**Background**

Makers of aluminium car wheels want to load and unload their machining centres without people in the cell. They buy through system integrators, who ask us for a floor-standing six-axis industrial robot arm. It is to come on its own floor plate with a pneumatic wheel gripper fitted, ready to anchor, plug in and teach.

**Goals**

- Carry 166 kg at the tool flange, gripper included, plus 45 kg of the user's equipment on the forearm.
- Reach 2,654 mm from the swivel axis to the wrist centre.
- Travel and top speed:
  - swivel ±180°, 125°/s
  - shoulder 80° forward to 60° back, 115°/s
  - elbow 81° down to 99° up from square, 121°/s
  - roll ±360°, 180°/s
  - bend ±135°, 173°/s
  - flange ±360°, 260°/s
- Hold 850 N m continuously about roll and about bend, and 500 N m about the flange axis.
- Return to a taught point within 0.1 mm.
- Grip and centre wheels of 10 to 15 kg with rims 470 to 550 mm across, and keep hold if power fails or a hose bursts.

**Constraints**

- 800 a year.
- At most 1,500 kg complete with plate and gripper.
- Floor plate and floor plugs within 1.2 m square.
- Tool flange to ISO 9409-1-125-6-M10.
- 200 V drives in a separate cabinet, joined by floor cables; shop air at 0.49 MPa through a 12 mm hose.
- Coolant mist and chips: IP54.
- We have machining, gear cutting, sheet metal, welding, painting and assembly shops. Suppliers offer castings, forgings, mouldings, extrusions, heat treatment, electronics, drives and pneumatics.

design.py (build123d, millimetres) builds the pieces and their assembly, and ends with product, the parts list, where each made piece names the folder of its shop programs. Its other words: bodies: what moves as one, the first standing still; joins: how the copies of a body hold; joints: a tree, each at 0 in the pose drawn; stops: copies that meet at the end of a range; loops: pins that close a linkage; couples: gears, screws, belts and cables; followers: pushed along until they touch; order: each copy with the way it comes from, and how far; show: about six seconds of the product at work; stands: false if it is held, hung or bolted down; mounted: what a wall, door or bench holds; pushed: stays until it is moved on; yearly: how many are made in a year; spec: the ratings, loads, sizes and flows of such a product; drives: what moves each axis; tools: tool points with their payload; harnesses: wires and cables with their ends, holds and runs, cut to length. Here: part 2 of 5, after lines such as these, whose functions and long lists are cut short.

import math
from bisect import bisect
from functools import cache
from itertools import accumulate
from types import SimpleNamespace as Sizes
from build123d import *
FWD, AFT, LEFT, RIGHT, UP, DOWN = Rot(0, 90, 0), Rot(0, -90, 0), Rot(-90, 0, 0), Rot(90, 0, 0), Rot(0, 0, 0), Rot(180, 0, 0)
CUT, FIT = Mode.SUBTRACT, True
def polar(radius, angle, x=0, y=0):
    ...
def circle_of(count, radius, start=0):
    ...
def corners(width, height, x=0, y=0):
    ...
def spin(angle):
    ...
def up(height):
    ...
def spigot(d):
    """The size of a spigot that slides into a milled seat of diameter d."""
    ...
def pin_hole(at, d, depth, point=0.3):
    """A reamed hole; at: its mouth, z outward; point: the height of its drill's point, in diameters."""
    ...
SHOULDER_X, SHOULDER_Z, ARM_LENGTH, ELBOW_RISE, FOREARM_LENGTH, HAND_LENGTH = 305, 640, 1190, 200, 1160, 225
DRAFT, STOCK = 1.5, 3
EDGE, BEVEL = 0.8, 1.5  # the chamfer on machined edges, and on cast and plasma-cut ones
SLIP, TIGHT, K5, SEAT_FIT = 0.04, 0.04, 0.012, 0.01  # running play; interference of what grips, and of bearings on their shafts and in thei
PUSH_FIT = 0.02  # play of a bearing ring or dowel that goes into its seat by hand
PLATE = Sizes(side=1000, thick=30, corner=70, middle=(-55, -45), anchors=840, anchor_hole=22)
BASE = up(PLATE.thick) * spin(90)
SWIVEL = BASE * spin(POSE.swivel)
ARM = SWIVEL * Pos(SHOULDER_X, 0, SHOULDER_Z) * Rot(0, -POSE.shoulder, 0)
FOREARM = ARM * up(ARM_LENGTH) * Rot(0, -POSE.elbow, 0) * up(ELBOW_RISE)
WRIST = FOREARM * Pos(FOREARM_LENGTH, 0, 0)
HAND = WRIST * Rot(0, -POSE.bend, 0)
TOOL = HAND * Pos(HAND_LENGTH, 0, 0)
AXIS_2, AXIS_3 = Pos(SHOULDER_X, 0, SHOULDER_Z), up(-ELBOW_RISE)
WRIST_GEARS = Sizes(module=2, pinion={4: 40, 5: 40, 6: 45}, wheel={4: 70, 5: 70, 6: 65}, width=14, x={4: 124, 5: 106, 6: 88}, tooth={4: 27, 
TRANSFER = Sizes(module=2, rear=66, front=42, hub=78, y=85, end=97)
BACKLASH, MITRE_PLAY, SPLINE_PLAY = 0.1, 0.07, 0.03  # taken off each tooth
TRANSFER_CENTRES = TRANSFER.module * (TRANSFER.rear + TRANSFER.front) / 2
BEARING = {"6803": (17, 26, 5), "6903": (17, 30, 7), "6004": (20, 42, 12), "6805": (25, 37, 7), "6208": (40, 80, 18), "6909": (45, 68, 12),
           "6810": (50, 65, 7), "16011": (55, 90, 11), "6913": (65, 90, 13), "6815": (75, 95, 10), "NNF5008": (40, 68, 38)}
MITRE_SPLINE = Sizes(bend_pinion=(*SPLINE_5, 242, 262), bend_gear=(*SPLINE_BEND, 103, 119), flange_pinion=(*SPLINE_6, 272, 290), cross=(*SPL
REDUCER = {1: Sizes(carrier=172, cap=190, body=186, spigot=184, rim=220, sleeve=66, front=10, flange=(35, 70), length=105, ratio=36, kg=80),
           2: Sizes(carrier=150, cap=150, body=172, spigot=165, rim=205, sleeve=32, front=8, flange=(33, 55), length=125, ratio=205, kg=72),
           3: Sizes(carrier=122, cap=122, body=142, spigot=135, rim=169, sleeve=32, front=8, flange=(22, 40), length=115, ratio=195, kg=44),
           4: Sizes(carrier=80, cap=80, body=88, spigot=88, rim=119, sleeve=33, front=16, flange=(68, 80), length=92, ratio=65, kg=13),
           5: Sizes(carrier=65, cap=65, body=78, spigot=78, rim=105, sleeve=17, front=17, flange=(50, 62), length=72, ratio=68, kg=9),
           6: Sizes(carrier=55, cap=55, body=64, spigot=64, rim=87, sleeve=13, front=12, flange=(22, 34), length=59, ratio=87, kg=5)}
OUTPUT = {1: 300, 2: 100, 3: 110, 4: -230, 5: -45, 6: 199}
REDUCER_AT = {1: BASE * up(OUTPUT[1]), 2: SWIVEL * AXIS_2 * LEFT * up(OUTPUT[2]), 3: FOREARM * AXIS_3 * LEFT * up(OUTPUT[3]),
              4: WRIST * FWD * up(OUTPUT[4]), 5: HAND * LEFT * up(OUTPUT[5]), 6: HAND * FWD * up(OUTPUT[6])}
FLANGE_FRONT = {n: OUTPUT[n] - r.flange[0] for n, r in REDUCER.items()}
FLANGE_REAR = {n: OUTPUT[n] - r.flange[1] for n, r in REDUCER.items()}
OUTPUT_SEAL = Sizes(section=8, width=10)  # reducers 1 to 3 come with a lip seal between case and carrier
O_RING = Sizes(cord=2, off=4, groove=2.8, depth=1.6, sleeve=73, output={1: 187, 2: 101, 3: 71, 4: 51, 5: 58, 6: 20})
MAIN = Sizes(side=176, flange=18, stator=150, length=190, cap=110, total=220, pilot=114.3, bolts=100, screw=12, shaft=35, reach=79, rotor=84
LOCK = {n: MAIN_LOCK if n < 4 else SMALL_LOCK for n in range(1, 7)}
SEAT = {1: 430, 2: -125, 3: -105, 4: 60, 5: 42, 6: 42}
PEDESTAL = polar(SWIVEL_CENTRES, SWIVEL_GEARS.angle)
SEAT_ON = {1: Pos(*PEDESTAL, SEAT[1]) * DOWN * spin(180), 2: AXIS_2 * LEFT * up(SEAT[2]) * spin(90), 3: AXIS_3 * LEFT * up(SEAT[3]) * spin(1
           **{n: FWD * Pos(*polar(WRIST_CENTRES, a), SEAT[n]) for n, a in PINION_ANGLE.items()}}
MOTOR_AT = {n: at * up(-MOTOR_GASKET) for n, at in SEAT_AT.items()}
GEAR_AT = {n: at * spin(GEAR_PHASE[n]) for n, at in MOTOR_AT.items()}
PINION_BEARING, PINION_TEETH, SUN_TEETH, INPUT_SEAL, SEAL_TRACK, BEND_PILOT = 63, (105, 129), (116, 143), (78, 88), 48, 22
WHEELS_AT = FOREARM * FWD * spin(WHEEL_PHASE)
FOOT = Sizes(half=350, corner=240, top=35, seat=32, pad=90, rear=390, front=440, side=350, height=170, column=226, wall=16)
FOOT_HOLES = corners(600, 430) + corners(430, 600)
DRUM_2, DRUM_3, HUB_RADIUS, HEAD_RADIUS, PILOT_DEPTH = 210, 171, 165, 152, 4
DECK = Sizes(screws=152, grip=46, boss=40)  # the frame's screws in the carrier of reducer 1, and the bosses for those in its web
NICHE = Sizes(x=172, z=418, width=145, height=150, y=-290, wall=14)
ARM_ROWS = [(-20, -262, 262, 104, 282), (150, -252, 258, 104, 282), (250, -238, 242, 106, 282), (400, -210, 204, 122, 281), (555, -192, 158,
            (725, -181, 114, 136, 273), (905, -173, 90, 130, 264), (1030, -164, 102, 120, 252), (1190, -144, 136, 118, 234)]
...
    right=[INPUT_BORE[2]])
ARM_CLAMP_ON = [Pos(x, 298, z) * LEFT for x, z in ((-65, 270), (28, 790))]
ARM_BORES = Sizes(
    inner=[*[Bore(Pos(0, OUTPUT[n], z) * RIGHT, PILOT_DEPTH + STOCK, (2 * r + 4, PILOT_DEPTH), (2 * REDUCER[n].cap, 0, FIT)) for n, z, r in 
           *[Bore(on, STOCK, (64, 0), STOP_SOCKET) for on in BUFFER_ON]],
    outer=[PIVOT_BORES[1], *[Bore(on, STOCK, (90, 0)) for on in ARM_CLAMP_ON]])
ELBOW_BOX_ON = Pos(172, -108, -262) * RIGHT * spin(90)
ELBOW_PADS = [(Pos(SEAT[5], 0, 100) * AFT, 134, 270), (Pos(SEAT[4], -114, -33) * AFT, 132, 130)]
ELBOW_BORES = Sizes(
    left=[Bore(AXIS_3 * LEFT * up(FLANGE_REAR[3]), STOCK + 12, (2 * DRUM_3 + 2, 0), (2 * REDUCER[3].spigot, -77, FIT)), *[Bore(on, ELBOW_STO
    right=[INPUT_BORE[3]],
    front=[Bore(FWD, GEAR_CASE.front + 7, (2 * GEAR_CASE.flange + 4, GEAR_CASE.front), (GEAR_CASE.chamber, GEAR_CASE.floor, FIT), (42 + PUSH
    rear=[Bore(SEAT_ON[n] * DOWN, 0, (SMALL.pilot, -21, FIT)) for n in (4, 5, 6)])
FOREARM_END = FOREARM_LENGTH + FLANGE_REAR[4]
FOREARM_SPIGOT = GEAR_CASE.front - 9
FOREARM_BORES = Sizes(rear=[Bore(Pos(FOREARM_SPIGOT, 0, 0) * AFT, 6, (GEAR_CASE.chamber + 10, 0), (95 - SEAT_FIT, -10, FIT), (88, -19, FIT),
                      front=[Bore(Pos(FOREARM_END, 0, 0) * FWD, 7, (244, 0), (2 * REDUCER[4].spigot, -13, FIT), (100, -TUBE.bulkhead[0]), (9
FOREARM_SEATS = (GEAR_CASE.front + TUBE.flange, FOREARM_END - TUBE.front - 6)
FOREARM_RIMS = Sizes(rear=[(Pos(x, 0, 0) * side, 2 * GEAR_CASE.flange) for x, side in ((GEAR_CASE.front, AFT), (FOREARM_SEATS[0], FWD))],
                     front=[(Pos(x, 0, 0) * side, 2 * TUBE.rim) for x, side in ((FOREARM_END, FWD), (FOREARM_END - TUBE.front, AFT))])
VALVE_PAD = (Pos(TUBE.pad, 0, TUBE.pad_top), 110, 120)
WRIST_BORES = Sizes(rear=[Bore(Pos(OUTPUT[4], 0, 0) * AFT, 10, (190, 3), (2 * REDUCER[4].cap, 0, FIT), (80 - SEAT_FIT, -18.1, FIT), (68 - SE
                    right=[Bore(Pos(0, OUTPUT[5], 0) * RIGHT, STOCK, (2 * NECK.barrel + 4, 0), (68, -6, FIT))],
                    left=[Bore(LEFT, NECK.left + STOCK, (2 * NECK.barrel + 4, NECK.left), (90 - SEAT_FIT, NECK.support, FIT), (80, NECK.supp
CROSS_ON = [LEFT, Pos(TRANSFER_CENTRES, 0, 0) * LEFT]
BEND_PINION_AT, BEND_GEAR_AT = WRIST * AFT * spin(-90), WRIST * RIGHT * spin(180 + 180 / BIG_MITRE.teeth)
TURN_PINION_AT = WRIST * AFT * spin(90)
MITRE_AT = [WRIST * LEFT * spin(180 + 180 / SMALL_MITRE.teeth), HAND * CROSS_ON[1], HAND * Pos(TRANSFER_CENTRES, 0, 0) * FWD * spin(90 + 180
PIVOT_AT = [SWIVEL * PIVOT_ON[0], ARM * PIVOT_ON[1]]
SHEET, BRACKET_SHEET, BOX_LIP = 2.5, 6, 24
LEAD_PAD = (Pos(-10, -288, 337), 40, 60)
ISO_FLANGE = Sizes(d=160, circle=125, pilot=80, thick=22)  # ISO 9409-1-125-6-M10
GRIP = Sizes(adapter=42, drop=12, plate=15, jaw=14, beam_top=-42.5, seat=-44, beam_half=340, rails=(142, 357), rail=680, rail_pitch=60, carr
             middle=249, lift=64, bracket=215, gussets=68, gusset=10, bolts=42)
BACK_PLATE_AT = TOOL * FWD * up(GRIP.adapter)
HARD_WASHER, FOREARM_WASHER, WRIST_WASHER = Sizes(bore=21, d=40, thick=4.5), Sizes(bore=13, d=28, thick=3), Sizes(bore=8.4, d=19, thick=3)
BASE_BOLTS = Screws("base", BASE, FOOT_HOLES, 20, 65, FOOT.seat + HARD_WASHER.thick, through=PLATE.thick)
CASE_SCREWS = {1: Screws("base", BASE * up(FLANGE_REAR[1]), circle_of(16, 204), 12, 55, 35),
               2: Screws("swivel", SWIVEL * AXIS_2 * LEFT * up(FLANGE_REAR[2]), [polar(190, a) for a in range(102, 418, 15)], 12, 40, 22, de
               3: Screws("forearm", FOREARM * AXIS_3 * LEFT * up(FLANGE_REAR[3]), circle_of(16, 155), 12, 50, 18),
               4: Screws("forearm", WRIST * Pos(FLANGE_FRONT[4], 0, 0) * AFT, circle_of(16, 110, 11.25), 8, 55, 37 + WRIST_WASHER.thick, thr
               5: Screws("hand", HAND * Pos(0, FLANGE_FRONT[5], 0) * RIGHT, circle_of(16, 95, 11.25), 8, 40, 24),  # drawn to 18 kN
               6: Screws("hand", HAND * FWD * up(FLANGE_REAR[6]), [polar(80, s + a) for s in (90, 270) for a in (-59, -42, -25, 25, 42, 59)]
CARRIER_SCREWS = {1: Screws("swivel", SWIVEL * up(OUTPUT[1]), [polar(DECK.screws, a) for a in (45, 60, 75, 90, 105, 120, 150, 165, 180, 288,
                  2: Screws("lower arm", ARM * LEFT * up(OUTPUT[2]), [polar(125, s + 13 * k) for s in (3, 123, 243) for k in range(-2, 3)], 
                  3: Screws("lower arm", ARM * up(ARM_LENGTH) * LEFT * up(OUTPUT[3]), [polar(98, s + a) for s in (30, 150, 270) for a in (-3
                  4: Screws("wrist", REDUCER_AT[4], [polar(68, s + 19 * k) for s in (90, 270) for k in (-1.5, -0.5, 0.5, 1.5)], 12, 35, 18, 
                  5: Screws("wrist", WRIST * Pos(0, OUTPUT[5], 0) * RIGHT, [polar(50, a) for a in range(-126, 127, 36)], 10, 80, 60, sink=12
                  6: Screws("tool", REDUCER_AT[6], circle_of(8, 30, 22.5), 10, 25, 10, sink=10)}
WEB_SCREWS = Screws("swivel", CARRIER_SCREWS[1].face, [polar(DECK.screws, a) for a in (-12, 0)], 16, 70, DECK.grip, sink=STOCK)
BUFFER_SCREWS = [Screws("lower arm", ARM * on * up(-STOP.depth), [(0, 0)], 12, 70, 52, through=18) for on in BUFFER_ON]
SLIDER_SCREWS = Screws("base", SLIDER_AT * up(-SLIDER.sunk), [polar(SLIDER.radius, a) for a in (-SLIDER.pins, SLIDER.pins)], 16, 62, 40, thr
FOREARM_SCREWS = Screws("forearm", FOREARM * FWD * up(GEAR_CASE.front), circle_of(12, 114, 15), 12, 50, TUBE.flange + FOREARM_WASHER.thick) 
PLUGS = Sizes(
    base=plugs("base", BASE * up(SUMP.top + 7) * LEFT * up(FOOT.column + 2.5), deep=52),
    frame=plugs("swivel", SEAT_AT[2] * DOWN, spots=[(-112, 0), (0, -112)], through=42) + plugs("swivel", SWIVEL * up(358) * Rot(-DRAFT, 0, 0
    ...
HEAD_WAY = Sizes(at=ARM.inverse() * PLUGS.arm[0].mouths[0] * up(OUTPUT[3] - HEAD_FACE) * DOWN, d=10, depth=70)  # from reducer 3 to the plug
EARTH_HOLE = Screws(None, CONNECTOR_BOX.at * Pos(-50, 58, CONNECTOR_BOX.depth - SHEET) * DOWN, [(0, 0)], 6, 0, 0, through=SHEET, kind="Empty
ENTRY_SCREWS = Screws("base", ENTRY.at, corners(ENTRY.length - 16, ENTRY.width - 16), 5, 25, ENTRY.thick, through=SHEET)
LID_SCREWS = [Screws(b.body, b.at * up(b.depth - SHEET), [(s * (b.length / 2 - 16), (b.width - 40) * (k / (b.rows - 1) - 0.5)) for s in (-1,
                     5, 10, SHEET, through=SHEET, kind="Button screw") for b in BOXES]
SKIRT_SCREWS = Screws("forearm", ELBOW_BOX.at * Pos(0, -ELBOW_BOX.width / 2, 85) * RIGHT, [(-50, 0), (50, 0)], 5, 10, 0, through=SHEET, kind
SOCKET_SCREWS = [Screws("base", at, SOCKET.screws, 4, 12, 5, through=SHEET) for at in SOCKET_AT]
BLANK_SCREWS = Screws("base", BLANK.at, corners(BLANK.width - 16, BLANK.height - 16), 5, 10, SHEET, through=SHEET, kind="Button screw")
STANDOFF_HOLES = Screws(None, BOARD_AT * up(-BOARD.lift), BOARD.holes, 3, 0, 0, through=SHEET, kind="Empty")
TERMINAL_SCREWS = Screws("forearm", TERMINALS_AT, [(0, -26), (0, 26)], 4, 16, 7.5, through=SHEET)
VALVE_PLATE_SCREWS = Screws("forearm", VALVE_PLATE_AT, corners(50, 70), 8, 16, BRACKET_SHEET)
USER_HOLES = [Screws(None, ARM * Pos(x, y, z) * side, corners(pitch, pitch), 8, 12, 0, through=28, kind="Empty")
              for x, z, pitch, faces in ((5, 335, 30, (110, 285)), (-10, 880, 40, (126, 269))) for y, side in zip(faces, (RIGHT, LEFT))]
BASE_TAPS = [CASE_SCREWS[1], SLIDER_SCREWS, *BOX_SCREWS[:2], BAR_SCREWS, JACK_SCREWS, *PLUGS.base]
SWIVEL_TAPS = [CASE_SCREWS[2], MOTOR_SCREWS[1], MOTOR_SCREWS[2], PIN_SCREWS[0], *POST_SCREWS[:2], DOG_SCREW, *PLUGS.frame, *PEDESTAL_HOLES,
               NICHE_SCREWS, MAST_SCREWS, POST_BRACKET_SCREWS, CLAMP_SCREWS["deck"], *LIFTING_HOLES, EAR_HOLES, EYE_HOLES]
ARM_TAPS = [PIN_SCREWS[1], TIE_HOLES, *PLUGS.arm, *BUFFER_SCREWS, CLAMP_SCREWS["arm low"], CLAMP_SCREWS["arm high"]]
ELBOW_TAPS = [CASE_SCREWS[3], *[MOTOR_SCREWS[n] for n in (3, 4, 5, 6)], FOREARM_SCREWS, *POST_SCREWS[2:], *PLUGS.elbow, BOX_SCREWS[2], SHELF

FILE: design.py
# ---------------------------------------------------------------- bearings, seals and rings
class Fitting:
    """A small bought part at its place, and the copy that carries it."""
    fitted = []

    def __init__(self, piece, at, host, join="press"):
        self.piece, self.at, self.host, self.join = piece, at, host, join
        self.name = f"{piece}-{1 + sum(f.piece == piece for f in Fitting.fitted)}"
        self.names = [self.name]
        Fitting.fitted.append(self)


def bearing(kind, at, shaft_copy, housing_copy, inner="press", outer="press"):
    return [Fitting(f"Bearing {kind} inner ring", at, shaft_copy, inner).name, Fitting(f"Bearing {kind} outer ring", at, housing_copy, outer).name]


def dowels(face, spots, host, reach=12):
    """Pins pressed half their length into the host, their holes in it, and the holes or radial slots that take them across its face."""
    mouths = [face * Pos(x, y) for x, y in spots]
    slots = [m * spin(math.degrees(math.atan2(y, x))) * DOWN for m, (x, y) in zip(mouths, spots)]
    return Sizes(face=face, names=[Fitting("Dowel", m * up(-DOWEL.length / 2), host).name for m in mouths], slots=slots,
                 tight=[pin_hole(m, DOWEL.d, 12, 0.18) for m in mouths], loose=[pin_hole(m * DOWN, DOWEL.d + PUSH_FIT, reach, 0.18) for m in mouths])


DOWEL = Sizes(d=10, length=20, slot=11.5, slot_depth=11)
# Two dowels clock each of the forearm's flanges, each wrist output and the gripper, and carry the peak torque together with the screws' friction.
# Where a spigot centres the flange, both enter radial slots, so that their distance is free to scatter; the back plate has a hole and a slot.
DOWELS = {"tool": dowels(TOOL * FWD, [(ISO_FLANGE.circle / 2, 0)], "Tool flange-1"),
          "gripper": dowels(BACK_PLATE_AT, circle_of(2, GRIP.bolts), "Tool adapter-1", GRIP.plate + 2),
          "elbow": dowels(FOREARM_SCREWS.face, circle_of(2, 114, 90), "Elbow housing-1"),
          "forearm": dowels(FOREARM * FWD * up(FOREARM_END) * DOWN, circle_of(2, 108, 90), "Reducer 4 case-1"),
          4: dowels(REDUCER_AT[4], circle_of(2, 68), "Reducer 4 carrier-1"),
          5: dowels(CARRIER_SCREWS[5].face * DOWN, [polar(50, a) for a in (-72, 72)], "Reducer 5 carrier-1"),
          6: dowels(REDUCER_AT[6], circle_of(2, 45, 90), "Reducer 6 carrier-1")}
# Zeroing holes, a pair across each axis. At zero one pin drops through both of axis 1; the others then stand parallel and take the two pins of the zeroing block.
ZERO = {1: (pin_hole(BASE * Pos(50, 295, FOOT.height), 12, 9), pin_hole(SWIVEL * Pos(50, 295, 340), 12, 42)),
        2: (pin_hole(SWIVEL * AXIS_2 * Rot(0, 85.5, 0) * Pos(0, 20, DRUM_2), 8, 12), pin_hole(ARM * Rot(0, 85.5, 0) * Pos(0, 120, HUB_RADIUS), 8, 14)),
        3: (pin_hole(ARM * up(ARM_LENGTH) * Rot(0, -79, 0) * Pos(0, 128, HEAD_RADIUS), 8, 14), pin_hole(FOREARM * AXIS_3 * Rot(0, -79, 0) * Pos(0, 50, DRUM_3), 8, 14)),
        4: (pin_hole(WRIST * Pos(OUTPUT[4] - 36, 0, 103.5), 6, 10), pin_hole(WRIST * Pos(OUTPUT[4] + 6, 0, 93), 6, 10)),
        5: (pin_hole(WRIST * Pos(0, 38, NECK.barrel), 6, 10), pin_hole(HAND * Pos(0, 60, 87), 6, 10)),
        6: (pin_hole(HAND * Pos(FLANGE_FRONT[6] + 5, 0, REDUCER[6].rim), 5, 10), pin_hole(TOOL * Pos(-ISO_FLANGE.thick / 2, 0, ISO_FLANGE.d / 2), 5, 10))}
ELBOW_PINS = [*DOWELS["elbow"].tight, ZERO[3][1]]
BODY_PINS = [ZERO[4][1], ZERO[5][0]]
FLANGE_PINS = [*DOWELS["tool"].tight, ZERO[6][1]]
ADAPTER_PINS = [*DOWELS["tool"].loose, *DOWELS["gripper"].tight]
BACK_PLATE_PIN, BACK_PLATE_SLOT = DOWELS["gripper"].loose[0], DOWELS["gripper"].slots[1]
BEARINGS = Sizes(
    pinion=bearing("6913", GEAR_AT[1] * up(PINION_BEARING), "Swivel pinion-1", "Swivel frame-1", outer=None),
    low_eye=bearing("NNF5008", PIVOT_AT[0] * up(BALANCER.inner), "Balancer pin-1", "Balancer rod-1", None),  # the pins slide in, and their shoulders hold the inner rings on the lugs
    high_eye=bearing("NNF5008", PIVOT_AT[1] * up(BALANCER.inner), "Balancer pin-2", "Balancer cylinder-1", None),
    # These three are pressed on by their inner rings and slide into the next piece, so that no force passes their balls.
    # The two outer rings that turn under the tooth load are set with anaerobic retaining compound, against creep.
    flange_wheel=bearing("6004", WHEELS_AT * up(GEAR_CASE.floor - 12), "Flange wheel-1", "Elbow housing-1", outer=None),
    bend_wheel=bearing("6805", WHEELS_AT * up(WRIST_GEARS.x[5]), "Flange wheel-1", "Bend wheel-1", outer="glue"),
    roll_wheel=bearing("6810", WHEELS_AT * up(WRIST_GEARS.x[4]), "Bend wheel-1", "Roll wheel-1", outer="glue"),
    forearm=bearing("6815", WHEELS_AT * up(FOREARM_SPIGOT), "Roll wheel-1", "Forearm-1"),
    neck=bearing("6909", BEND_PINION_AT * up(NECK.bearing), "Bend pinion-1", "Wrist body-1"),
    cone=bearing("6208", BEND_PINION_AT * up(-OUTPUT[4] - 18), "Bend pinion-1", "Wrist body-1"),
    inner_front=bearing("6903", BEND_PINION_AT * up(CARTRIDGE.nose), "Flange pinion-1", "Bend pinion-1"),
    inner_rear=bearing("6803", BEND_PINION_AT * up(MITRE_SPLINE.bend_pinion[3] - 5), "Flange pinion-1", "Bend pinion-1"),
    support=bearing("16011", WRIST * LEFT * up(NECK.support), "Bearing cartridge-1", "Wrist body-1", None),  # the cartridge slides into it
    cross=[[bearing("6903", MITRE_AT[k - 1] * up(z), f"Cross mitre-{k}", f"Bearing cartridge-{k}") for z in (CARTRIDGE.nose, TRANSFER.hub - 7)] for k in (1, 2)])
# Each lip seal stands on its open side, which faces the grease.
SEALS = Sizes(sump=Fitting("Lip seal 95x115x12", BASE * SUMP_BORE.at * DOWN, "Base-1"),
              sleeve=Fitting("Lip seal 95x115x12", SWIVEL * up(OUTPUT[1] + 33), "Swivel frame-1"),
              shoulder=Fitting("Lip seal 48x68x10", MOTOR_AT[2] * up(INPUT_SEAL[1]) * DOWN, "Swivel frame-1"),
              elbow=Fitting("Lip seal 48x68x10", MOTOR_AT[3] * up(INPUT_SEAL[1]) * DOWN, "Elbow housing-1"),
              flange_hub=Fitting("Lip seal 24x35x7", WHEELS_AT * up(WRIST_GEARS.x[5] + 8), "Bend wheel-1"),
              bend_hub=Fitting("Lip seal 48x62x8", WHEELS_AT * up(WRIST_GEARS.x[4] + 8), "Roll wheel-1"),
              roll_hub=Fitting("Lip seal 72x88x7", WHEELS_AT * up(FOREARM_SPIGOT + 12), "Forearm-1"),
              roll_sleeve=Fitting("Lip seal 70x90x10", FOREARM * Pos(FOREARM_END - TUBE.bulkhead[0], 0) * AFT, "Forearm-1"),
              bend_sleeve=Fitting("Lip seal 47x58x7", REDUCER_AT[4] * up(-17) * DOWN, "Reducer 4 input-1"),
              roll=Fitting("Lip seal 160x180x10", REDUCER_AT[4] * up(-15), "Roll housing-1"),
              bend=Fitting("Lip seal 130x150x10", REDUCER_AT[5] * up(-16), "Wrist fork-1"),
              support=Fitting("Lip seal 55x90x5", WRIST * LEFT * up(NECK.support + BEARING["16011"][2]), "Wrist body-1"),
              nose=Fitting("Lip seal 110x130x8", REDUCER_AT[6] * up(-11), "Nose ring-1"))
OUTPUT_SEALS = {n: Fitting(f"Reducer {n} seal", REDUCER_AT[n] * up(-REDUCER[n].front - OUTPUT_SEAL.width), f"Reducer {n} case-1") for n in (1, 2, 3)}
CLIPS = Sizes(pinion=Fitting("Circlip 65", GEAR_AT[1] * up(PINION_BEARING + BEARING["6913"][2]), "Swivel pinion-1", "snap"),
              bend_pinion=Fitting("Circlip 40", BEND_PINION_AT * up(-OUTPUT[4]), "Bend pinion-1", "snap"),
              flange_pinion=Fitting("Circlip 17", TURN_PINION_AT * up(MITRE_SPLINE.bend_pinion[3] + 0.05), "Flange pinion-1", "snap"),
              bend_gear=Fitting("Circlip 15", BEND_GEAR_AT * up(MITRE_SPLINE.bend_gear[3]), "Bend gear-1", "snap"),
              cross=[Fitting("Circlip 11", at * up(TRANSFER.end), f"Cross mitre-{k + 1}", "snap") for k, at in enumerate(MITRE_AT)])
# O-ring grooves of each reducer: the part, the groove's radius, the face and the way into the metal.
O_RING_SEATS = {n: [("case", r.spigot + O_RING.off, -r.flange[1], 1), ("carrier", O_RING.output[n], 0, -1)] + [("case", r.body + O_RING.off, -r.flange[0], -1)] * (n > 3)
                + [("carrier", O_RING.sleeve, -r.length, 1)] * (n == 1) for n, r in REDUCER.items()}
O_RINGS = {n: [Fitting(f"O-ring {2 * radius - O_RING.cord}", REDUCER_AT[n] * up(face + inward * O_RING.depth / 2), f"Reducer {n} {part}-1", None) for part, radius, face, inward in seats]
           for n, seats in O_RING_SEATS.items()}
CARTRIDGE_O_RING = Fitting(f"O-ring {CARTRIDGE.d - 2 * O_RING.cord}", HAND * CROSS_ON[0] * up(CARTRIDGE.groove), "Bearing cartridge-1", None)
PRESS_NUTS = {host: [Fitting(f"Press nut M{s.size}", m * up(-SHEET) * DOWN, host).name for s in patterns for m in s.mouths] for host, patterns in (
    ("Connector box-1", [LID_SCREWS[0], ENTRY_SCREWS]), ("Battery box-1", LID_SCREWS[1:2]), ("Elbow box-1", [LID_SCREWS[2], TERMINAL_SCREWS]), ("Elbow lid-1", [SKIRT_SCREWS]),
    ("Connector panel-1", [*SOCKET_SCREWS, BLANK_SCREWS]))}
STANDOFFS = [Fitting("Standoff", m, "Battery box-1").name for m in STANDOFF_HOLES.mouths]
EARTH_STANDOFF = Fitting("Earth standoff", EARTH_HOLE.face, "Connector panel-1")
WHEEL_SHIM = Fitting("Shim", WHEELS_AT * up(GEAR_CASE.floor - 12) * DOWN, "Elbow housing-1", None)
MITRE_SHIMS = {host: Fitting(f"Mitre shim {bore}", at * up(z) * DOWN, host, None) for host, bore, at, z in (
    ("Bend pinion-1", 40, BEND_PINION_AT, -OUTPUT[4] - 18), ("Bend gear-1", 22, BEND_GEAR_AT, -OUTPUT[5] - 3), ("Flange pinion-1", 17, TURN_PINION_AT, CARTRIDGE.nose),
    *[(f"Cross mitre-{k}", 17, at, CARTRIDGE.nose) for k, at in enumerate(MITRE_AT, 1)])}
FOREARM_WASHERS = [Fitting("Forearm washer", m * up(TUBE.flange), "Forearm-1", None).name for m in FOREARM_SCREWS.mouths]
WRIST_WASHERS = [Fitting("Wrist washer", m * up(CASE_SCREWS[4].grip - WRIST_WASHER.thick), "Forearm-1", None).name for m in CASE_SCREWS[4].mouths]
MOTOR_GEAR = {1: "Swivel pinion-1", 2: "Input gear-1", 3: "Input gear-2", 4: "Long pinion-1", 5: "Long pinion-2", 6: "Short pinion-1"}
TAPER_RINGS = {n: [Fitting(f"Taper ring {k.shaft}", GEAR_AT[n] * up(k.collar + i * k.ring), MOTOR_GEAR[n]) for i in (0, 1)] for n, k in LOCK.items()}


# ================================================================ features
def outline(points, plane=Plane.XY):
    """A sketch through corners (u, v) or (u, v, radius)."""
    if sum(a[0] * b[1] - a[1] * b[0] for a, b in zip(points, points[1:] + points[:1])) < 0:
        points = points[::-1]
    with BuildSketch(plane) as sketch:
        Polygon(*[p[:2] for p in points], align=None)
        for u, v, radius in (p for p in points if len(p) > 2 and p[2]):
            fillet(sketch.vertices().sort_by_distance((u, v, 0))[0], radius)
    return sketch.sketch


def rectangle(u0, u1, v0, v1, radius=0):
    return [(u0, v0, radius), (u1, v0, radius), (u1, v1, radius), (u0, v1, radius)]


def broken(profile, edge):
    """The profile with a chamfer on each square outside corner."""
    sense = sum(a[0] * b[1] - a[1] * b[0] for a, b in zip(profile, profile[1:] + profile[:1]))
    points = []
    for before, here, after in zip(profile[-1:] + profile[:-1], profile, profile[1:] + profile[:1]):
        p = Vector(*here[:2])
        a, b = p - Vector(*before[:2]), Vector(*after[:2]) - p
        if edge and len(here) == 2 and p.X > 0 and a.cross(b).Z * sense > 0 and abs(a.dot(b)) < 1e-6 and min(a.length, b.length) > 3.2 * edge:
            points += [(q.X, q.Y) for q in (p - a.normalized() * edge, p + b.normalized() * edge)]
        else:
            points.append(here)
    return points


def turn(profile, at=UP, edge=0.5, mode=Mode.ADD):
    """Revolves (radius, z) corners about the z axis of at."""
    revolve(outline(broken(profile, edge), Plane(at * RIGHT)), Axis(at.position, Plane(at).z_dir), mode=mode)


def stepped(start, *steps):
    """The corners of a stepped shaft or bore: from start, each (diameter, end)."""
    return [point for (d, z1), z0 in zip(steps, [start, *(z for _, z in steps)]) for point in ((d / 2, z0), (d / 2, z1))]


def shaft(outside, inside=None, **how):
    """A turned piece from its stepped outside and its stepped bore, both toward +z."""
    profile = outside + (inside or [(0, outside[0][1]), (0, outside[-1][1])])[::-1]
    turn([p for k, p in enumerate(profile) if p != profile[k - 1]], **how)


def ring(bore, outside, z0, z1, **how):
    shaft(stepped(z0, (outside, z1)), stepped(z0, (bore, z1)), **how)


def rod(d, z0, z1, at=UP, mode=Mode.ADD):
    with Locations(at * up((z0 + z1) / 2)):
        Cylinder(d / 2, abs(z1 - z0), mode=mode)


def slab(points, z0, z1, at=UP, taper=0, mode=Mode.ADD):
    extrude(outline(points, Plane(at * up(z0))), z1 - z0, taper=taper, mode=mode)


def hexagon(flats, z0, z1, **how):
    slab(circle_of(6, flats / math.sqrt(3)), z0, z1, **how)


def drafted(points, *sides):
    """A cast boss: the outline (x, z) on the parting y = 0, drawn out with draft to each (y, edge radius)."""
    with BuildPart() as boss:
        for y, edge in sides:
            slab([(p[0], -math.copysign(1, y) * p[1], *p[2:]) for p in points], 0, abs(y), LEFT if y > 0 else RIGHT, DRAFT)
            if edge:
                fillet(boss.faces().sort_by(Axis.Y)[-1 if y > 0 else 0].edges(), edge)
    add(boss.part)


def bevelled(radius, face, way=1):
    """The corners of a round cast boss toward its end, which is milled to z = face; the cut runs out on the bevel and leaves no square edge."""
    return [(radius, face - way * BEVEL), (radius - BEVEL - STOCK, face + way * STOCK), (0, face + way * STOCK)][::way]


def roof(x, way, at=UP):
    """Draft on an end face at x that looks along way: a ridge on the parting."""
    rise = 220 * math.tan(math.radians(DRAFT))
    slab([(x, 0), (x - way * rise, 220), (x + way * 20, 220), (x + way * 20, -220), (x - way * rise, -220)], -220, 220, at, mode=CUT)


def lug(x, z, angle, inner, outer, width):
    """The outline of a round-ended lug that stands out from the centre (x, z)."""
    return [(*polar(v, angle + 90, *polar(u, angle, x, z)), r) for u, v, r in
            ((inner, -0.56 * width, 8), (outer, -width / 2, 0.45 * width), (outer, width / 2, 0.45 * width), (inner, 0.56 * width, 8))]


def cutter(profile, places):
    """Copies of a hole, turned from its (radius, z) corners."""
    with BuildPart() as hole:
        turn(profile, edge=0)
    return [hole.solid().moved(at) for at in places]


def clear_for(place, *patterns):
    """Clearance holes and counterbores in the piece that stands at place."""
    holes = []
    for s in patterns:
        steps = [(s.hole, s.grip), (s.counterbore, s.grip + s.sink)] if s.sink else [(s.hole, s.grip)]
        holes += cutter([(0, 0), *stepped(0, *steps), (0, s.grip + s.sink)], [place.inverse() * m for m in s.mouths])
    add(holes, mode=CUT, clean=False)


def tap_for(place, *patterns):
    """Tapped holes in the piece that stands at place; a blind one ends in its tap drill's point."""
    holes = []
    for s in patterns:
        core = s.size - s.pitch
        steps, tip = ([(s.nut_hole or s.size, -s.thread)], -s.thread) if s.through else ([(s.size, -s.thread), (core, -s.drilled)], -s.drilled - 0.18 * core)
        holes += cutter([(0, 0), *stepped(0, *steps), (0, tip)], [place.inverse() * m for m in s.mouths])
    add(holes, mode=CUT, clean=False)


def ream_for(place, *holes):
    """Pin holes in the piece that stands at place; each ends in its drill's point."""
    add([cutter([(0, 0), *stepped(0, (h.d, -h.depth)), (0, -h.depth - h.point * h.d)], [place.inverse() * h.at])[0] for h in holes], mode=CUT, clean=False)


def dowel_slot():
    with BuildSketch() as slot:
        SlotOverall(DOWEL.slot, DOWEL.d + PUSH_FIT)
    return slot.sketch


def slot_for(place, *mouths):
    """The radial slots for dowels, in the piece that stands at place."""
    for mouth in mouths:
        extrude(dowel_slot().moved(place.inverse() * mouth), -DOWEL.slot_depth, mode=CUT)


def break_rims(*rims):
    """Chamfers on the rims (face, diameter) of milled flanges."""
    for at, d in rims:
        turn([(d / 2 - 2 * EDGE, EDGE), (d / 2 + EDGE, EDGE), (d / 2 + EDGE, -2 * EDGE)], at, 0, CUT)


def bored(*bores):
    holes = []
    for b in bores:
        profile, top = [(0, b.top)], b.top
        for d, floor, fit in b.steps:
            profile += ([(d / 2 + b.lead, top), (d / 2, top - b.lead)] if fit else [(d / 2, top)]) + [(d / 2, floor)]
            top = floor
        holes += cutter(profile + [(0, top)], [b.at])
    add(holes, mode=CUT)


def faced(*pads):
    """Milled seats (place, length, width) on a casting."""
    for at, length, width in pads:
        slab(rectangle(-length / 2, length / 2, -width / 2, width / 2, PAD.radius), 0, PAD.height, at, mode=CUT)


def involute(angle):
    return math.tan(angle) - angle


def half_tooth(module, teeth, radius, backlash):
    """Half the angle that a 20 degree involute tooth covers at this radius."""
    pitch, pressure = module * teeth / 2, math.radians(20)
    return math.degrees((math.pi * module - 2 * backlash) / 4 / pitch + involute(pressure) - involute(math.acos(min(1, pitch * math.cos(pressure) / radius))))


def gear_outline(module, teeth, backlash, tip, root):
    """A gear with a tooth on +x; tip and root in modules from the pitch circle."""
    pitch = module * teeth / 2
    high, low = pitch + tip * module, pitch - root * module
    foot = max(low, pitch * math.cos(math.radians(20)))
    flank = [(r, half_tooth(module, teeth, r, backlash)) for r in (foot, pitch, high)]
    edges = []
    for middle in (360 * k / teeth for k in range(teeth)):
        rising, falling = [polar(r, middle - a) for r, a in flank], [polar(r, middle + a) for r, a in flank[::-1]]
        following = middle + 360 / teeth - flank[0][1]
        floor = [falling[-1], *[polar(low, middle + flank[0][1]), polar(low, following)] * (foot > low), polar(foot, following)]
        edges += [Edge.make_three_point_arc(*rising), Edge.make_line(rising[-1], falling[0]), Edge.make_three_point_arc(*falling), *map(Edge.make_line, floor, floor[1:])]
    return Face(Wire(edges))


def cut_teeth(module, teeth, z0, z1, phase=0):
    wheel = gear_outline(module, teeth, BACKLASH if module >= 2 else SPLINE_PLAY, 1.1, 1.25)
    with BuildSketch(Plane(up(z0) * spin(phase))) as gaps:
        Circle(module * (teeth / 2 + 1.5))
        add(wheel, mode=CUT)
    extrude(gaps.sketch, z1 - z0, mode=CUT)


def spline_outline(module, teeth):
    return gear_outline(module, teeth, -SLIP if module >= 2 else -SPLINE_PLAY, 1.2, 1.1)


def spline_bore(spline):
    return spline[0] * (spline[1] - 2)


def cut_spline(spline, z0, z1, at=UP):
    extrude(spline_outline(*spline).moved(at * up(z0)), z1 - z0, mode=CUT)


def mitre_point(gear, height, scale=1):
    """(radius, z) on the back cone of a mitre gear, height over the pitch cone; scale draws it toward the apex."""
    pitch = gear.module * gear.teeth / 2
    return scale * (pitch + height / math.sqrt(2)), scale * (pitch - height / math.sqrt(2))


def mitre_toe(gear):
    return 1 - gear.face * math.sqrt(2) / (gear.module * gear.teeth)


def mitre_head(gear):
    tip, back = gear.module, -2.2 * gear.module
    return [mitre_point(gear, back, mitre_toe(gear)), mitre_point(gear, tip, mitre_toe(gear)), mitre_point(gear, tip), mitre_point(gear, back)]


def mitre_gap(gear, scale=1):
    """The edges of one tooth gap, from tip to tip: involutes of the back cone and a full round root."""
    m, teeth = gear.module, gear.teeth * math.sqrt(2)
    cone = m * teeth / 2
    flank = [polar(r, 180 / teeth - half_tooth(m, teeth, r, MITRE_PLAY), -cone) for r in (cone + 1.3 * m, cone, 0.95 * cone)]
    flank += [(-0.95 * m, 0.93 * flank[2][1]), (-1.5 * m, 0)]
    p = [Vector(r, scale * side * t, z) for side, half in ((1, flank), (-1, flank[-2::-1])) for h, t in half for r, z in [mitre_point(gear, h, scale)]]
    return [Edge.make_three_point_arc(*p[0:3]), Edge.make_line(*p[2:4]), Edge.make_three_point_arc(*p[3:6]), Edge.make_line(*p[5:7]), Edge.make_three_point_arc(*p[6:9])]

def cut_mitre(gear):
    ends = [mitre_gap(gear, scale) for scale in (mitre_toe(gear) - 0.05, 1.03)]
    gap = Solid.make_loft([Wire([*e, Edge.make_line(e[-1] @ 1, e[0] @ 0)]) for e in ends], ruled=True)
    with PolarLocations(0, gear.teeth, 180 / gear.teeth):
        add(gap, mode=CUT)


def folded(path, thick, y0, y1, at=UP):
    """Sheet whose middle follows the corners (x, z), with square bends of one thickness inner radius."""
    points = [Vector(*p) for p in path]
    ways = [(b - a).normalized() for a, b in zip(points, points[1:])]
    sides = []
    for side in (1, -1):
        out = [Vector(-w.Y, w.X) * side * thick / 2 for w in ways]
        line = [(points[0] + out[0], 0), *[(p + out[k] + out[k + 1], thick if side * ways[k].cross(ways[k + 1]).Z > 0 else 2 * thick) for k, p in enumerate(points[1:-1])], (points[-1] + out[-1], 0)]
        sides += [(p.X, p.Y, radius) for p, radius in line][::side]
    slab(sides, -y1, -y0, at * RIGHT)


def arm_section(z, x0, x1, y0, y1):
    """A full oval across the lower arm; both halves lean in from the parting by twice the draft."""
    middle, half, edges = (x0 + x1) / 2, (x1 - x0) / 2, []
    for high in (y1 - ARM_PARTING, y0 - ARM_PARTING):
        lean = math.tan(math.radians(2 * DRAFT)) * abs(high)
        turns = [k * math.pi / 400 for k in range(401)]
        rise = [abs(math.sin(t)) ** (2 / ARM_FULLNESS) if 0 < k < 400 else 0 for k, t in enumerate(turns)]
        fine = [Vector(middle + (half - lean * r) * math.copysign(abs(math.cos(t)) ** (2 / ARM_FULLNESS), math.cos(t)), ARM_PARTING + high * r, z) for t, r in zip(turns, rise)]
        run = [0, *accumulate((b - a).length for a, b in zip(fine, fine[1:]))]
        spots = [(bisect(run, s) - 1, s) for s in (run[-1] * k / 12 for k in range(1, 12))]
        points = [fine[0], *(fine[i] + (fine[i + 1] - fine[i]) * ((s - run[i]) / (run[i + 1] - run[i])) for i, s in spots), fine[-1]]
        ways = [Vector(-lean, way * high, 0).normalized() * (run[-1] / 12) for way in (1, -1)]
        edges.append(Edge.make_spline(points, ways, parameters=list(range(13)), scale=False))
    return Wire(edges)


def arm_loft(rows, walls=((0, 0, 0),) * len(ARM_ROWS)):
    return Solid.make_loft([arm_section(z, x0 + side, x1 - side, y0 + inner, y1 - outer) for (z, x0, x1, y0, y1), (inner, side, outer) in zip(rows, walls)])


# ================================================================ floor plate and castings
def make_floor_plate():
    half, cut = PLATE.side / 2, PLATE.side / 2 - PLATE.corner
    with BuildPart() as plate:
        slab([(half, cut), (cut, half), (-cut, half), (-half, cut), (-half, -cut), (-cut, -half), (cut, -half), (half, -cut)], -PLATE.thick, 0, Pos(*PLATE.middle))
        chamfer(plate.faces().sort_by(Axis.Z)[-1].edges(), BEVEL)
        with Locations(*corners(PLATE.anchors, PLATE.anchors, *PLATE.middle)):
            Hole(PLATE.anchor_hole / 2)
        tap_for(BASE, BASE_BOLTS)
    return plate.part


def base_arm(x0, x1, wall=0):
    """One of the two hollow ridges that cross under the column, or the room in it."""
    top = FOOT.height - wall
    lean = (top - 3) * math.tan(math.radians(DRAFT))
    with BuildPart() as ridge:
        loft([outline(rectangle(x0 + wall, x1 - wall, -185 + wall, 185 - wall, 22 - wall / 2), Plane.XY.offset(3)),
              outline(rectangle(x0 + wall + lean, x1 - wall - lean, -152 + wall, 152 - wall, 22 - wall / 2), Plane.XY.offset(top))])
        fillet(ridge.faces().sort_by(Axis.Z)[-1].edges(), 10 - wall / 4)
    return ridge.part


@cache
def base_skin():
    h, c = FOOT.half - 4, FOOT.corner
    with BuildPart() as base:
        slab([(x, y, 25) for x, y in ((h, c), (c, h), (-c, h), (-h, c), (-h, -c), (-c, -h), (c, -h), (h, -c))], 3, FOOT.top, taper=3)
        fillet(base.faces().sort_by(Axis.Z)[-1].edges(), 5)
        add([base_arm(-FOOT.rear, FOOT.front), base_arm(-FOOT.side, FOOT.side).rotate(Axis.Z, 90)])
        turn([(0, 3), (290, 3), (FOOT.column + 4, 150, 40), (FOOT.column, FLANGE_REAR[1] + STOCK), (0, FLANGE_REAR[1] + STOCK)], spin(20), 0)
        for angle in (45, 135, 225, 315):
            loft([outline(rectangle(230, 352, -11, 11, 6), Plane(spin(angle) * up(30))), outline(rectangle(230, 270, -8, 8, 6), Plane(spin(angle) * up(115)))])
        slab(rectangle(-358, -244, -135, 135, 16), FOOT.height - 5, SLIDER.z + STOCK, taper=3)
        for x, y in FOOT_HOLES:
            turn([(0, -STOCK), (FOOT.pad / 2 - 3, -STOCK), (FOOT.pad / 2 - 2, 3), (0, 3)], Pos(x, y), 0)
    return base.part


@cache
def base_cores():
    with BuildPart() as core:
        add([base_arm(-FOOT.rear, FOOT.front, FOOT.wall), base_arm(-FOOT.side, FOOT.side, FOOT.wall).rotate(Axis.Z, 90)])
        turn([(0, -30), (267, -30), (270, 3), (208, 146, 10), (196, SUMP.bottom, 10), (47, SUMP.bottom), (47, SUMP.top), (181, SUMP.top, 6), (179, 262), (0, 262)], spin(20), 0)
        slab(rectangle(-SLIDER.radius - 22, 22 - SLIDER.radius, -50, 50, 20), SLIDER.z - SLIDER.sunk - SLIDER_SCREWS.through, FOOT.height, mode=CUT)
        slab(rectangle(-FOOT.rear - 20, -FOOT.rear + 40, -70, 70), 3, 120, taper=3)  # cable way
    return core.part


def make_base():
    with BuildPart() as base:
        add(base_skin())
        add(base_cores(), mode=CUT)
        faced(SLIDER_PAD)
        bored(*BASE_BORES, *BASE_SOLES, SUMP_BORE, *SLIDER_SEATS)
        clear_for(BASE, BASE_BOLTS)
        tap_for(BASE, *BASE_TAPS)
        ream_for(BASE, ZERO[1][0])
    return base.part


@cache
def swivel_skin():
    side = [(-292, 0), (-272, 130, 150), (-165, 275, 40), (-148, 350, 8), (-96, 350, 8), (-85, 325, 8), (85, 325, 8), (96, 350, 8), (148, 350, 8), (156, 312, 10), (244, 296, 15), (262, 110, 60), (312, 45, 40), (314, 0)]
    web = [(62, 330, 5), (296, 330, 20), (478, 528, 20), (300, 660, 20), (100, 660, 20), (92, 420, 150)]
    niche = [(x, z, 14) for x, z in corners(NICHE.width + 14, NICHE.height + 32, NICHE.x, NICHE.z - 9)]
    x, z = BALANCER.low
    with BuildPart() as frame:
        slab(side, 290, 350)
        slab([(-293, 0), (-303, 360), (-338, 360), (-346, 0), (-338, -360), (-303, -360)], -320, 320, FWD, mode=Mode.INTERSECT)
        chamfer([e for e in frame.edges() if abs((e % 0.5).Z) < 0.5 and e.center().Y > 1], BEVEL)
        mirror(about=Plane.XZ)
        turn([(0, 285), (205, 285), (205, 320), (182, 335), (177, 360), (0, 360)], spin(10), 0)
        roof(287, -1, AFT)
        roof(358, 1, AFT)
        turn([*bevelled(129.5, SEAT[2], -1), (134, -108, 8), (166, -102, 10), (171, -72, 5), (DRUM_2 - 2, -70, 8), (DRUM_2, 0),
              *bevelled(DRUM_2 - 1.5, FLANGE_REAR[2])], AXIS_2 * LEFT * spin(100), 0)
        drafted(web, (-66, 4), (40, 3))
        drafted(niche, (NICHE.y, 4))
        for angle in STOP.posts[2]:
            ear = lug(SHOULDER_X, SHOULDER_Z, angle, 190, STOP.radius[2] + 28, STOP.ear)
            drafted(ear, (OUTPUT[2] - STOP.gap + STOCK, 0), (-8, 3))
        loft([outline(rectangle(112, 134, 480, 700, 8), Plane.XZ.offset(60)), outline(rectangle(114, 132, 484, 660, 8), Plane.XZ.offset(150)),
              outline(rectangle(117, 129, 487, 505, 5), Plane.XZ.offset(280))], ruled=True)
        turn([(0, 335), (92, 335), (84, 352, 10), (84, 404, 8), (88, 412), (0, 412)], Pos(*PEDESTAL), 0)
        slab([(u, v, 14) for u, v in corners(MAIN.side + 4, MAIN.side + 4, *PEDESTAL)], 402, SEAT[1] + STOCK)
        for y0, y1 in ((BALANCER.inner - 34, BALANCER.inner - 3), (BALANCER.outer, BALANCER.face + STOCK)):
            slab([(150, 325), (240, 312), (x + 25, z - 42), (x - 28, z + 40), (225, 352, 60), (150, 342)], -y1 + 3, -y0 - 3, RIGHT)
            rod(110, y0, y1, PIVOT_ON[0])
        rod(47, BALANCER.inner - 4, BALANCER.inner + STOCK, PIVOT_ON[0])
    return frame.part


def drum_core(n, recess, floor):
    """The room for a reducer and its input gear, along y, with a print at each end."""
    seat, bore = SEAT[n], REDUCER[n].spigot - STOCK
    return [(0, seat - 45), (48, seat - 45), (50, seat), (50, seat + 74), (26, seat + 74), (26, seat + 97), (66, seat + 97), (70, floor, 8), (recess, floor, 8),
            (recess + 3, seat + 101), (bore, seat + 101), (bore, FLANGE_REAR[n]), (bore - 2, FLANGE_REAR[n] + 50), (0, FLANGE_REAR[n] + 50)]


@cache
def swivel_cores():
    left, right, top = NICHE.x - NICHE.width / 2 + NICHE.wall, NICHE.x + NICHE.width / 2 - NICHE.wall, NICHE.z + NICHE.height / 2 - 21
    with BuildPart() as cores:
        slab([(110, 348, 8), (146, 348, 6), (152, 328, 6), (272, 328, 8), (400, 470), (300, 600), (112, 600)], -44, 50, RIGHT)
        slab(rectangle(left - 4, right + 4, 330, top + 8, 12), 86, -NICHE.y - 20, RIGHT)
        slab(rectangle(154, right, 334, top - 36, 12), 40, 90, RIGHT)
        rod(2 * DRUM_2, -74, 50, AXIS_2 * LEFT, CUT)
        rod(DOG.d, -66, 0, DOG_ON, CUT)
        for mouth in WEB_SCREWS.mouths:
            rod(DECK.boss, 0, DECK.grip + STOCK, SWIVEL.inverse() * mouth, CUT)
        slab(rectangle(left, right, 2 * NICHE.z - top, top, 12), -NICHE.y - 22, -NICHE.y + 25, RIGHT, DRAFT)
        turn(drum_core(2, 146, -85), AXIS_2 * LEFT, 0)
        turn([(0, 246), (131, 250), (131, 330, 5), (45, 330), (45, 390), (0, 392)], edge=0)
        shaft(stepped(280, (60, 373), (94, 450)), at=Pos(*PEDESTAL), edge=0)
    return cores.part


def make_swivel_frame():
    with BuildPart() as frame:
        add(swivel_skin())
        add(swivel_cores(), mode=CUT)
        bored(*SWIVEL_BORES.below, *SWIVEL_BORES.above, *SWIVEL_BORES.left, *SWIVEL_BORES.right)
        faced(MAST_PAD, POST_PAD, LEAD_PAD)
        clear_for(SWIVEL, CARRIER_SCREWS[1], WEB_SCREWS)
        tap_for(SWIVEL, *SWIVEL_TAPS)
        ream_for(SWIVEL, ZERO[1][1], ZERO[2][0])
    return frame.part


def cut_facet(wall=0):
    rows = [(distance - wall, *rest) for distance, *rest in ARM_FACET.rows]
    slab([*rows, (250, rows[-1][1] + 4 * wall), (250, rows[0][1] - 4 * wall)], -300, 300, Pos(0, ARM_PARTING) * spin(ARM_FACET.lean - 90) * RIGHT, mode=CUT)


def slot_mouth(wider, deep):
    """The outline of the bulkhead's slot, wider by so much a side, at a depth behind the slanted mouth."""
    (x1, z1), (x0, z0) = ARM_MOUTH
    slope, (u0, u1, y0, y1) = (z1 - z0) / (x1 - x0), BULKHEAD.slot
    level = outline(rectangle(u0 - wider, u1 + wider, y0 - wider, y1 + wider, BULKHEAD.corner + wider)).wire()
    return level.transform_geometry(Matrix([[1, 0, 0, 0], [0, 1, 0, 0], [slope, 0, 1, z0 - slope * x0 + deep]]))


@cache
def arm_skin():
    head = up(ARM_LENGTH) * LEFT
    with BuildPart() as arm:
        add(arm_loft(ARM_ROWS))
        cut_facet()
        slab([(290, 120), (165, 45), (-165, -12), (-290, 8), (-290, -60), (290, -60)], -300, 0, RIGHT, mode=CUT)
        slab([*ARM_MOUTH, (-290, -60), (290, -60)], -300, -148, RIGHT, mode=CUT)
        chamfer([e for e in arm.edges().filter_by(GeomType.BSPLINE) if e.bounding_box().max.Z < ARM_MOUTH[0][1]], BEVEL)
        add(Solid.make_loft([slot_mouth(2 * BEVEL, -BEVEL), slot_mouth(-BEVEL, 2 * BEVEL)], ruled=True), mode=CUT)
        turn([*bevelled(HUB_RADIUS - 2, OUTPUT[2] - PILOT_DEPTH, -1), (HUB_RADIUS, HUB_FACE, 6), (96, HUB_FACE, 6), (88, 122, 8), (0, 122)], LEFT * spin(90), 0)
        turn([*bevelled(HEAD_RADIUS - 3, OUTPUT[3] - PILOT_DEPTH, -1), (HEAD_RADIUS, ARM_PARTING), (HEAD_RADIUS - 2, HEAD_FACE, 14), (0, HEAD_FACE)], head * spin(-90), 0)
        turn([(0, 230), (58, 230), *bevelled(55, BALANCER.face)], PIVOT_ON[1], 0)
        for on in BUFFER_ON:
            turn([(0, -45), (33, -45), *bevelled(29, 0)], on, 0)
        for on in ARM_CLAMP_ON:
            slab(rectangle(-40, 40, -21, 21, 12), -55, STOCK, on, 3)
        for x, z, length, height, face in ARM_PADS:
            slab([(u, v, 6) for u, v in corners(length, height)], -15, 0, Pos(x, face, z) * LEFT, 3)
        for angle in (30, 150, 270):
            pocket = [(16, 0, 10), (*polar(126, -53), 14), (*polar(133, -18), 110), (*polar(133, 18), 110), (*polar(126, 53), 14)]
            slab(pocket, -262, -146, head * spin(angle) * DOWN, DRAFT, CUT)
    return arm.part


def arm_bracing():
    """What stands inside the lower arm's mouth: the hub, its ribs and the bulkhead."""
    half = ARM_RIBS.thick / 2
    with BuildPart() as bracing:
        slab([(-300, -50), (300, -50), *BULKHEAD.top], -300, -90, RIGHT)
        slab(rectangle(*BULKHEAD.slot, BULKHEAD.corner), -60, 170, mode=CUT)
        turn([(0, 90), (HUB_RADIUS + 55, 90), (HUB_RADIUS - 5, HUB_FACE), (0, HUB_FACE)], LEFT * spin(90), 0)
        for angle, reach in ARM_RIBS.reach.items():
            slab([(-half - 8, 90), (half + 8, 90), (half, HUB_FACE + 3, 6), (-half, HUB_FACE + 3, 6)], HUB_RADIUS - 22, reach, Rot(0, 90 - angle, 0))
    return bracing.part


@cache
def arm_cores():
    with BuildPart() as core:
        add(arm_loft([(-30, *ARM_ROWS[0][1:]), *ARM_ROWS[1:-1]], ARM_WALLS))
        cut_facet(ARM_FACET.wall)
        add(arm_bracing(), mode=CUT)
        for y0, y1 in ((110, BALANCER.inner - 3), (BALANCER.outer, 290)):
            rod(104, y0, y1, PIVOT_ON[1], CUT)
        rod(47, 170, BALANCER.inner + STOCK, PIVOT_ON[1], CUT)
        for on in BUFFER_ON:
            rod(58, -STOP.depth - BUFFER_SCREWS[0].through, 0, on, CUT)
        rod(64, -44, 0, ARM_CLAMP_ON[0], CUT)
        slab(rectangle(-40, 40, -20, 20, 19), 180, 285, Pos(0, ARM_PARTING, 205) * FWD)
        slab([(x, z, 8) for x, z in ((0, 36), (-36, 0), (0, -36), (36, 0))], -160, -90, Pos(-15, 0, 425) * Rot(0, 45, 0) * RIGHT, DRAFT)
        rod(30, 110, 300, PIVOT_ON[1])
    return core.part


def make_lower_arm():
    with BuildPart() as arm:
        add(arm_skin())
        add(arm_cores(), mode=CUT)
        bored(*ARM_BORES.inner, *ARM_BORES.outer)
        clear_for(ARM, CARRIER_SCREWS[2], CARRIER_SCREWS[3])
        rod(HEAD_WAY.d, -HEAD_WAY.depth, 0, HEAD_WAY.at, CUT)
        tap_for(ARM, *ARM_TAPS, *USER_HOLES)
        ream_for(ARM, ZERO[2][1], ZERO[3][0])
    return arm.part


def at_elbow_stop(points, angle, behind):
    """Corners (along the stop's radius, behind its post, corner radius) as (x, z) on the elbow housing."""
    return [(*polar(behind * v, angle + 90, *polar(u, angle, 0, -ELBOW_RISE)), r) for u, v, r in points]


def box_posts():
    with BuildPart() as posts:
        for z in (-207, -317):
            drafted(rectangle(104, 194, z - 16, z + 16, 12), (ELBOW_BOX_ON.position.Y, 3), (4, 0))
    return posts.part


@cache
def elbow_skin():
    band = rectangle(35, 158, 30, GEAR_CASE.top + 2, 22)
    with BuildPart() as housing:
        turn([(0, 56), (92, 59, 10), (94, 108, 30), (GEAR_CASE.flange, 140, 8), (GEAR_CASE.flange, GEAR_CASE.front + 10), (0, GEAR_CASE.front + 10)], FWD * spin(-70), 0)
        roof(GEAR_CASE.front + 2 * STOCK, 1)
        drafted(band, (GEAR_CASE.side, 10), (-GEAR_CASE.side, 17))
        drafted(rectangle(51, 161, -91, 44, 16), (-170, 10), (14, 8))
        turn([(0, -43), (DRUM_3 - 2, -43, 10), (DRUM_3, 0), (DRUM_3 - 2, FLANGE_REAR[3] + STOCK), (0, FLANGE_REAR[3] + STOCK)], AXIS_3 * LEFT * spin(90), 0)
        drafted([(x, z, 28) for x, z in corners(188, 188, 0, -ELBOW_RISE)], (SEAT[3] - STOCK, 0))
        for place in zip(STOP.posts[3], (1, -1)):
            drafted(at_elbow_stop(ELBOW_STOP.ear, *place), (ELBOW_STOP.face, 0), (ELBOW_STOP.back, 3))
            drafted(at_elbow_stop(ELBOW_STOP.buttress, *place), (ELBOW_STOP.top, 2))
        for web, back, face in ELBOW_WEBS:
            drafted(web, (face, 0), (back, 3))
        add(box_posts())
    return housing.part


@cache
def elbow_cores():
    (x, z, across, top), (x0, x1, floor, half) = NECK_POCKETS.rear, NECK_POCKETS.front
    with BuildPart() as cores:
        for place in zip(STOP.posts[3], (1, -1)):
            drafted(at_elbow_stop(ELBOW_STOP.pocket, *place), (ELBOW_STOP.roof, 4), (-50, 0))
        add(box_posts(), mode=CUT)
        drafted([(u, v, 8) for u, v in corners(across, across, x, z)], (top, 5), (-70, 0))
        drafted(rectangle(x0, x1, floor, -40, 10), (half, 6), (-half, 6))
        turn(drum_core(3, 126, -24), AXIS_3 * LEFT, 0)
        turn([(0, GEAR_CASE.floor + STOCK), (73, GEAR_CASE.floor + STOCK), (73, 260), (0, 262)], FWD, 0)
        turn([(0, SEAT[3] + 14), (78, SEAT[3] + 14, 10), (78, -46, 10), (0, -46)], AXIS_3 * LEFT, 0)
        for n in (4, 5, 6):
            shaft(stepped(14, (92, 20), (WRIST_GEARS.module * WRIST_GEARS.pinion[n] + 12, 144 - SEAT[n])), at=SEAT_ON[n], edge=0)
    return cores.part


def make_elbow_housing():
    with BuildPart() as housing:
        add(elbow_skin())
        add(elbow_cores(), mode=CUT)
        faced(*ELBOW_PADS)
        bored(*ELBOW_BORES.left, *ELBOW_BORES.right, *ELBOW_BORES.front, *ELBOW_BORES.rear)
        tap_for(FOREARM, *ELBOW_TAPS)
        ream_for(FOREARM, *ELBOW_PINS)
    return housing.part


@cache
def forearm_skin():
    r, seat, neck = TUBE.d / 2, GEAR_CASE.front + TUBE.flange, FOREARM_END - TUBE.front
    tab = [(FIXTURE_LUG.reach - 2, -FIXTURE_LUG.half, 8), (FIXTURE_LUG.reach, 0), (FIXTURE_LUG.reach - 2, FIXTURE_LUG.half, 8)]
    pad = rectangle(TUBE.pad - 42, TUBE.pad + 42, 40, TUBE.pad_top + STOCK + 1, 6)
    with BuildPart() as forearm:
        rod(2 * GEAR_CASE.flange, FOREARM_SPIGOT, seat + 10, FWD)
        rod(2 * (TUBE.rim + STOCK), neck - 10, FOREARM_END + 10, FWD)
        slab(tab + [(-p[0], -p[1], *p[2:]) for p in tab], neck - 10, FOREARM_END + 10, FWD)
        for x, way in ((GEAR_CASE.front, -1), (seat, 1), (neck, -1), (FOREARM_END, 1)):
            roof(x + 5.5 * way, way)
        turn([(0, FOREARM_SPIGOT - STOCK), (79, FOREARM_SPIGOT - STOCK), (79, seat), (98, seat), (r, seat + 50, 60), (r, neck - 28, 40), (94, neck), (0, neck)], FWD, 0)
        drafted(pad, (48, 3), (-48, 3))
        drafted(rectangle(TUBE.pad - 135, TUBE.pad - 30, r - 9, r + 4, 5), (15, 3), (-15, 3))
    return forearm.part


@cache
def forearm_cores():
    r, front, back = TUBE.d / 2 - TUBE.wall, FOREARM_END - TUBE.bulkhead[0] + 2, FOREARM_END - TUBE.bulkhead[1]
    with BuildPart() as core:
        turn([(0, 97), (79, 100), (79, FOREARM_SPIGOT - STOCK), (37, FOREARM_SPIGOT - STOCK), (37, FOREARM_SPIGOT + 23),
              (r, FOREARM_SPIGOT + 23, 6), (r, 205, 20), (TUBE.d / 2 - TUBE.root_wall, 240, 40), (r, 700), (r, back, 6), (37, back), (37, front), (r, front, 4), (r, FOREARM_END + 70), (0, FOREARM_END + 72)], FWD, 0)
        slab(rectangle(TUBE.pad - 40, TUBE.pad + 40, -50, 50), 56, 80, mode=CUT)
    return core.part


def make_forearm():
    with BuildPart() as forearm:
        add(forearm_skin())
        add(forearm_cores(), mode=CUT)
        bored(*FOREARM_BORES.rear, *FOREARM_BORES.front)
        ring(spigot(GEAR_CASE.chamber), 280, FOREARM_SPIGOT - 6, GEAR_CASE.front, at=FWD, edge=0, mode=CUT)
        for x in FOREARM_SEATS:
            ring(TUBE.faced, 280, x, x + 6, at=FWD, edge=0, mode=CUT)
        ring(2 * TUBE.rim, 360, FOREARM_SEATS[1], FOREARM_END + 10, at=FWD, edge=0, mode=CUT)
        break_rims(*FOREARM_RIMS.rear, *FOREARM_RIMS.front)
        faced(VALVE_PAD)
        clear_for(FOREARM, FOREARM_SCREWS, CASE_SCREWS[4])
        tap_for(FOREARM, VALVE_PLATE_SCREWS, *PLUGS.forearm)
        slot_for(FOREARM, *DOWELS["elbow"].slots, *DOWELS["forearm"].slots)
    return forearm.part


@cache
def wrist_skin():
    r = NECK.d / 2
    with BuildPart() as body:
        turn([(0, OUTPUT[4] - 10), (93, OUTPUT[4] - 10), (92, -214, 8), (72, -198, 6), (62, -188, 4), (49, -184, 8), (r, -155, 60), (r, -20), (0, -20)], FWD, 0)
        roof(OUTPUT[4] - 8, -1)
        turn([(0, OUTPUT[5] - STOCK), (NECK.barrel - 1.5, OUTPUT[5] - STOCK), (NECK.barrel, 0), (NECK.barrel - 1.5, NECK.left + STOCK), (0, NECK.left + STOCK)], LEFT, 0)
    return body.part


@cache
def wrist_cores():
    """Ahead of the bearing's seat the neck is cored 3 mm clear of the bend pinion's tips."""
    r = NECK.core / 2
    with BuildPart() as core:
        turn([(0, -281), (32, -280), (32, 2 - NECK.bearing), (r, 5 - NECK.bearing), (r, -12), (0, -12)], FWD, 0)
        turn([(0, -80), (31, -80), (32, -42), (36, -37), (36, -14), (NECK.barrel - NECK.wall, -10, 6), (NECK.barrel - NECK.wall, 26, 6), (29, 31), (28, 80), (0, 80)], LEFT, 0)
    return core.part


def make_wrist_body():
    with BuildPart() as body:
        add(wrist_skin())
        add(wrist_cores(), mode=CUT)
        bored(*WRIST_BORES.rear, *WRIST_BORES.right, *WRIST_BORES.left)
        clear_for(WRIST, CARRIER_SCREWS[4])
        tap_for(WRIST, CARRIER_SCREWS[5], *PLUGS.body)
        ream_for(WRIST, *BODY_PINS)
        slot_for(WRIST, *DOWELS[4].slots, *DOWELS[5].slots)
    return body.part


def cheek_outline(rear, front, plane=Plane.XY):
    """The oval round the two transfer gears."""
    angle = math.degrees(math.acos((rear - front) / TRANSFER_CENTRES))
    with BuildSketch(plane) as oval:
        with BuildLine():
            ThreePointArc(polar(rear, angle), (-rear, 0), polar(rear, -angle))
            Line(polar(rear, -angle), polar(front, -angle, TRANSFER_CENTRES))
            ThreePointArc(*[polar(front, a, TRANSFER_CENTRES) for a in (-angle, 0, angle)])
            Line(polar(front, angle, TRANSFER_CENTRES), polar(rear, angle))
        make_face()
    return oval.sketch
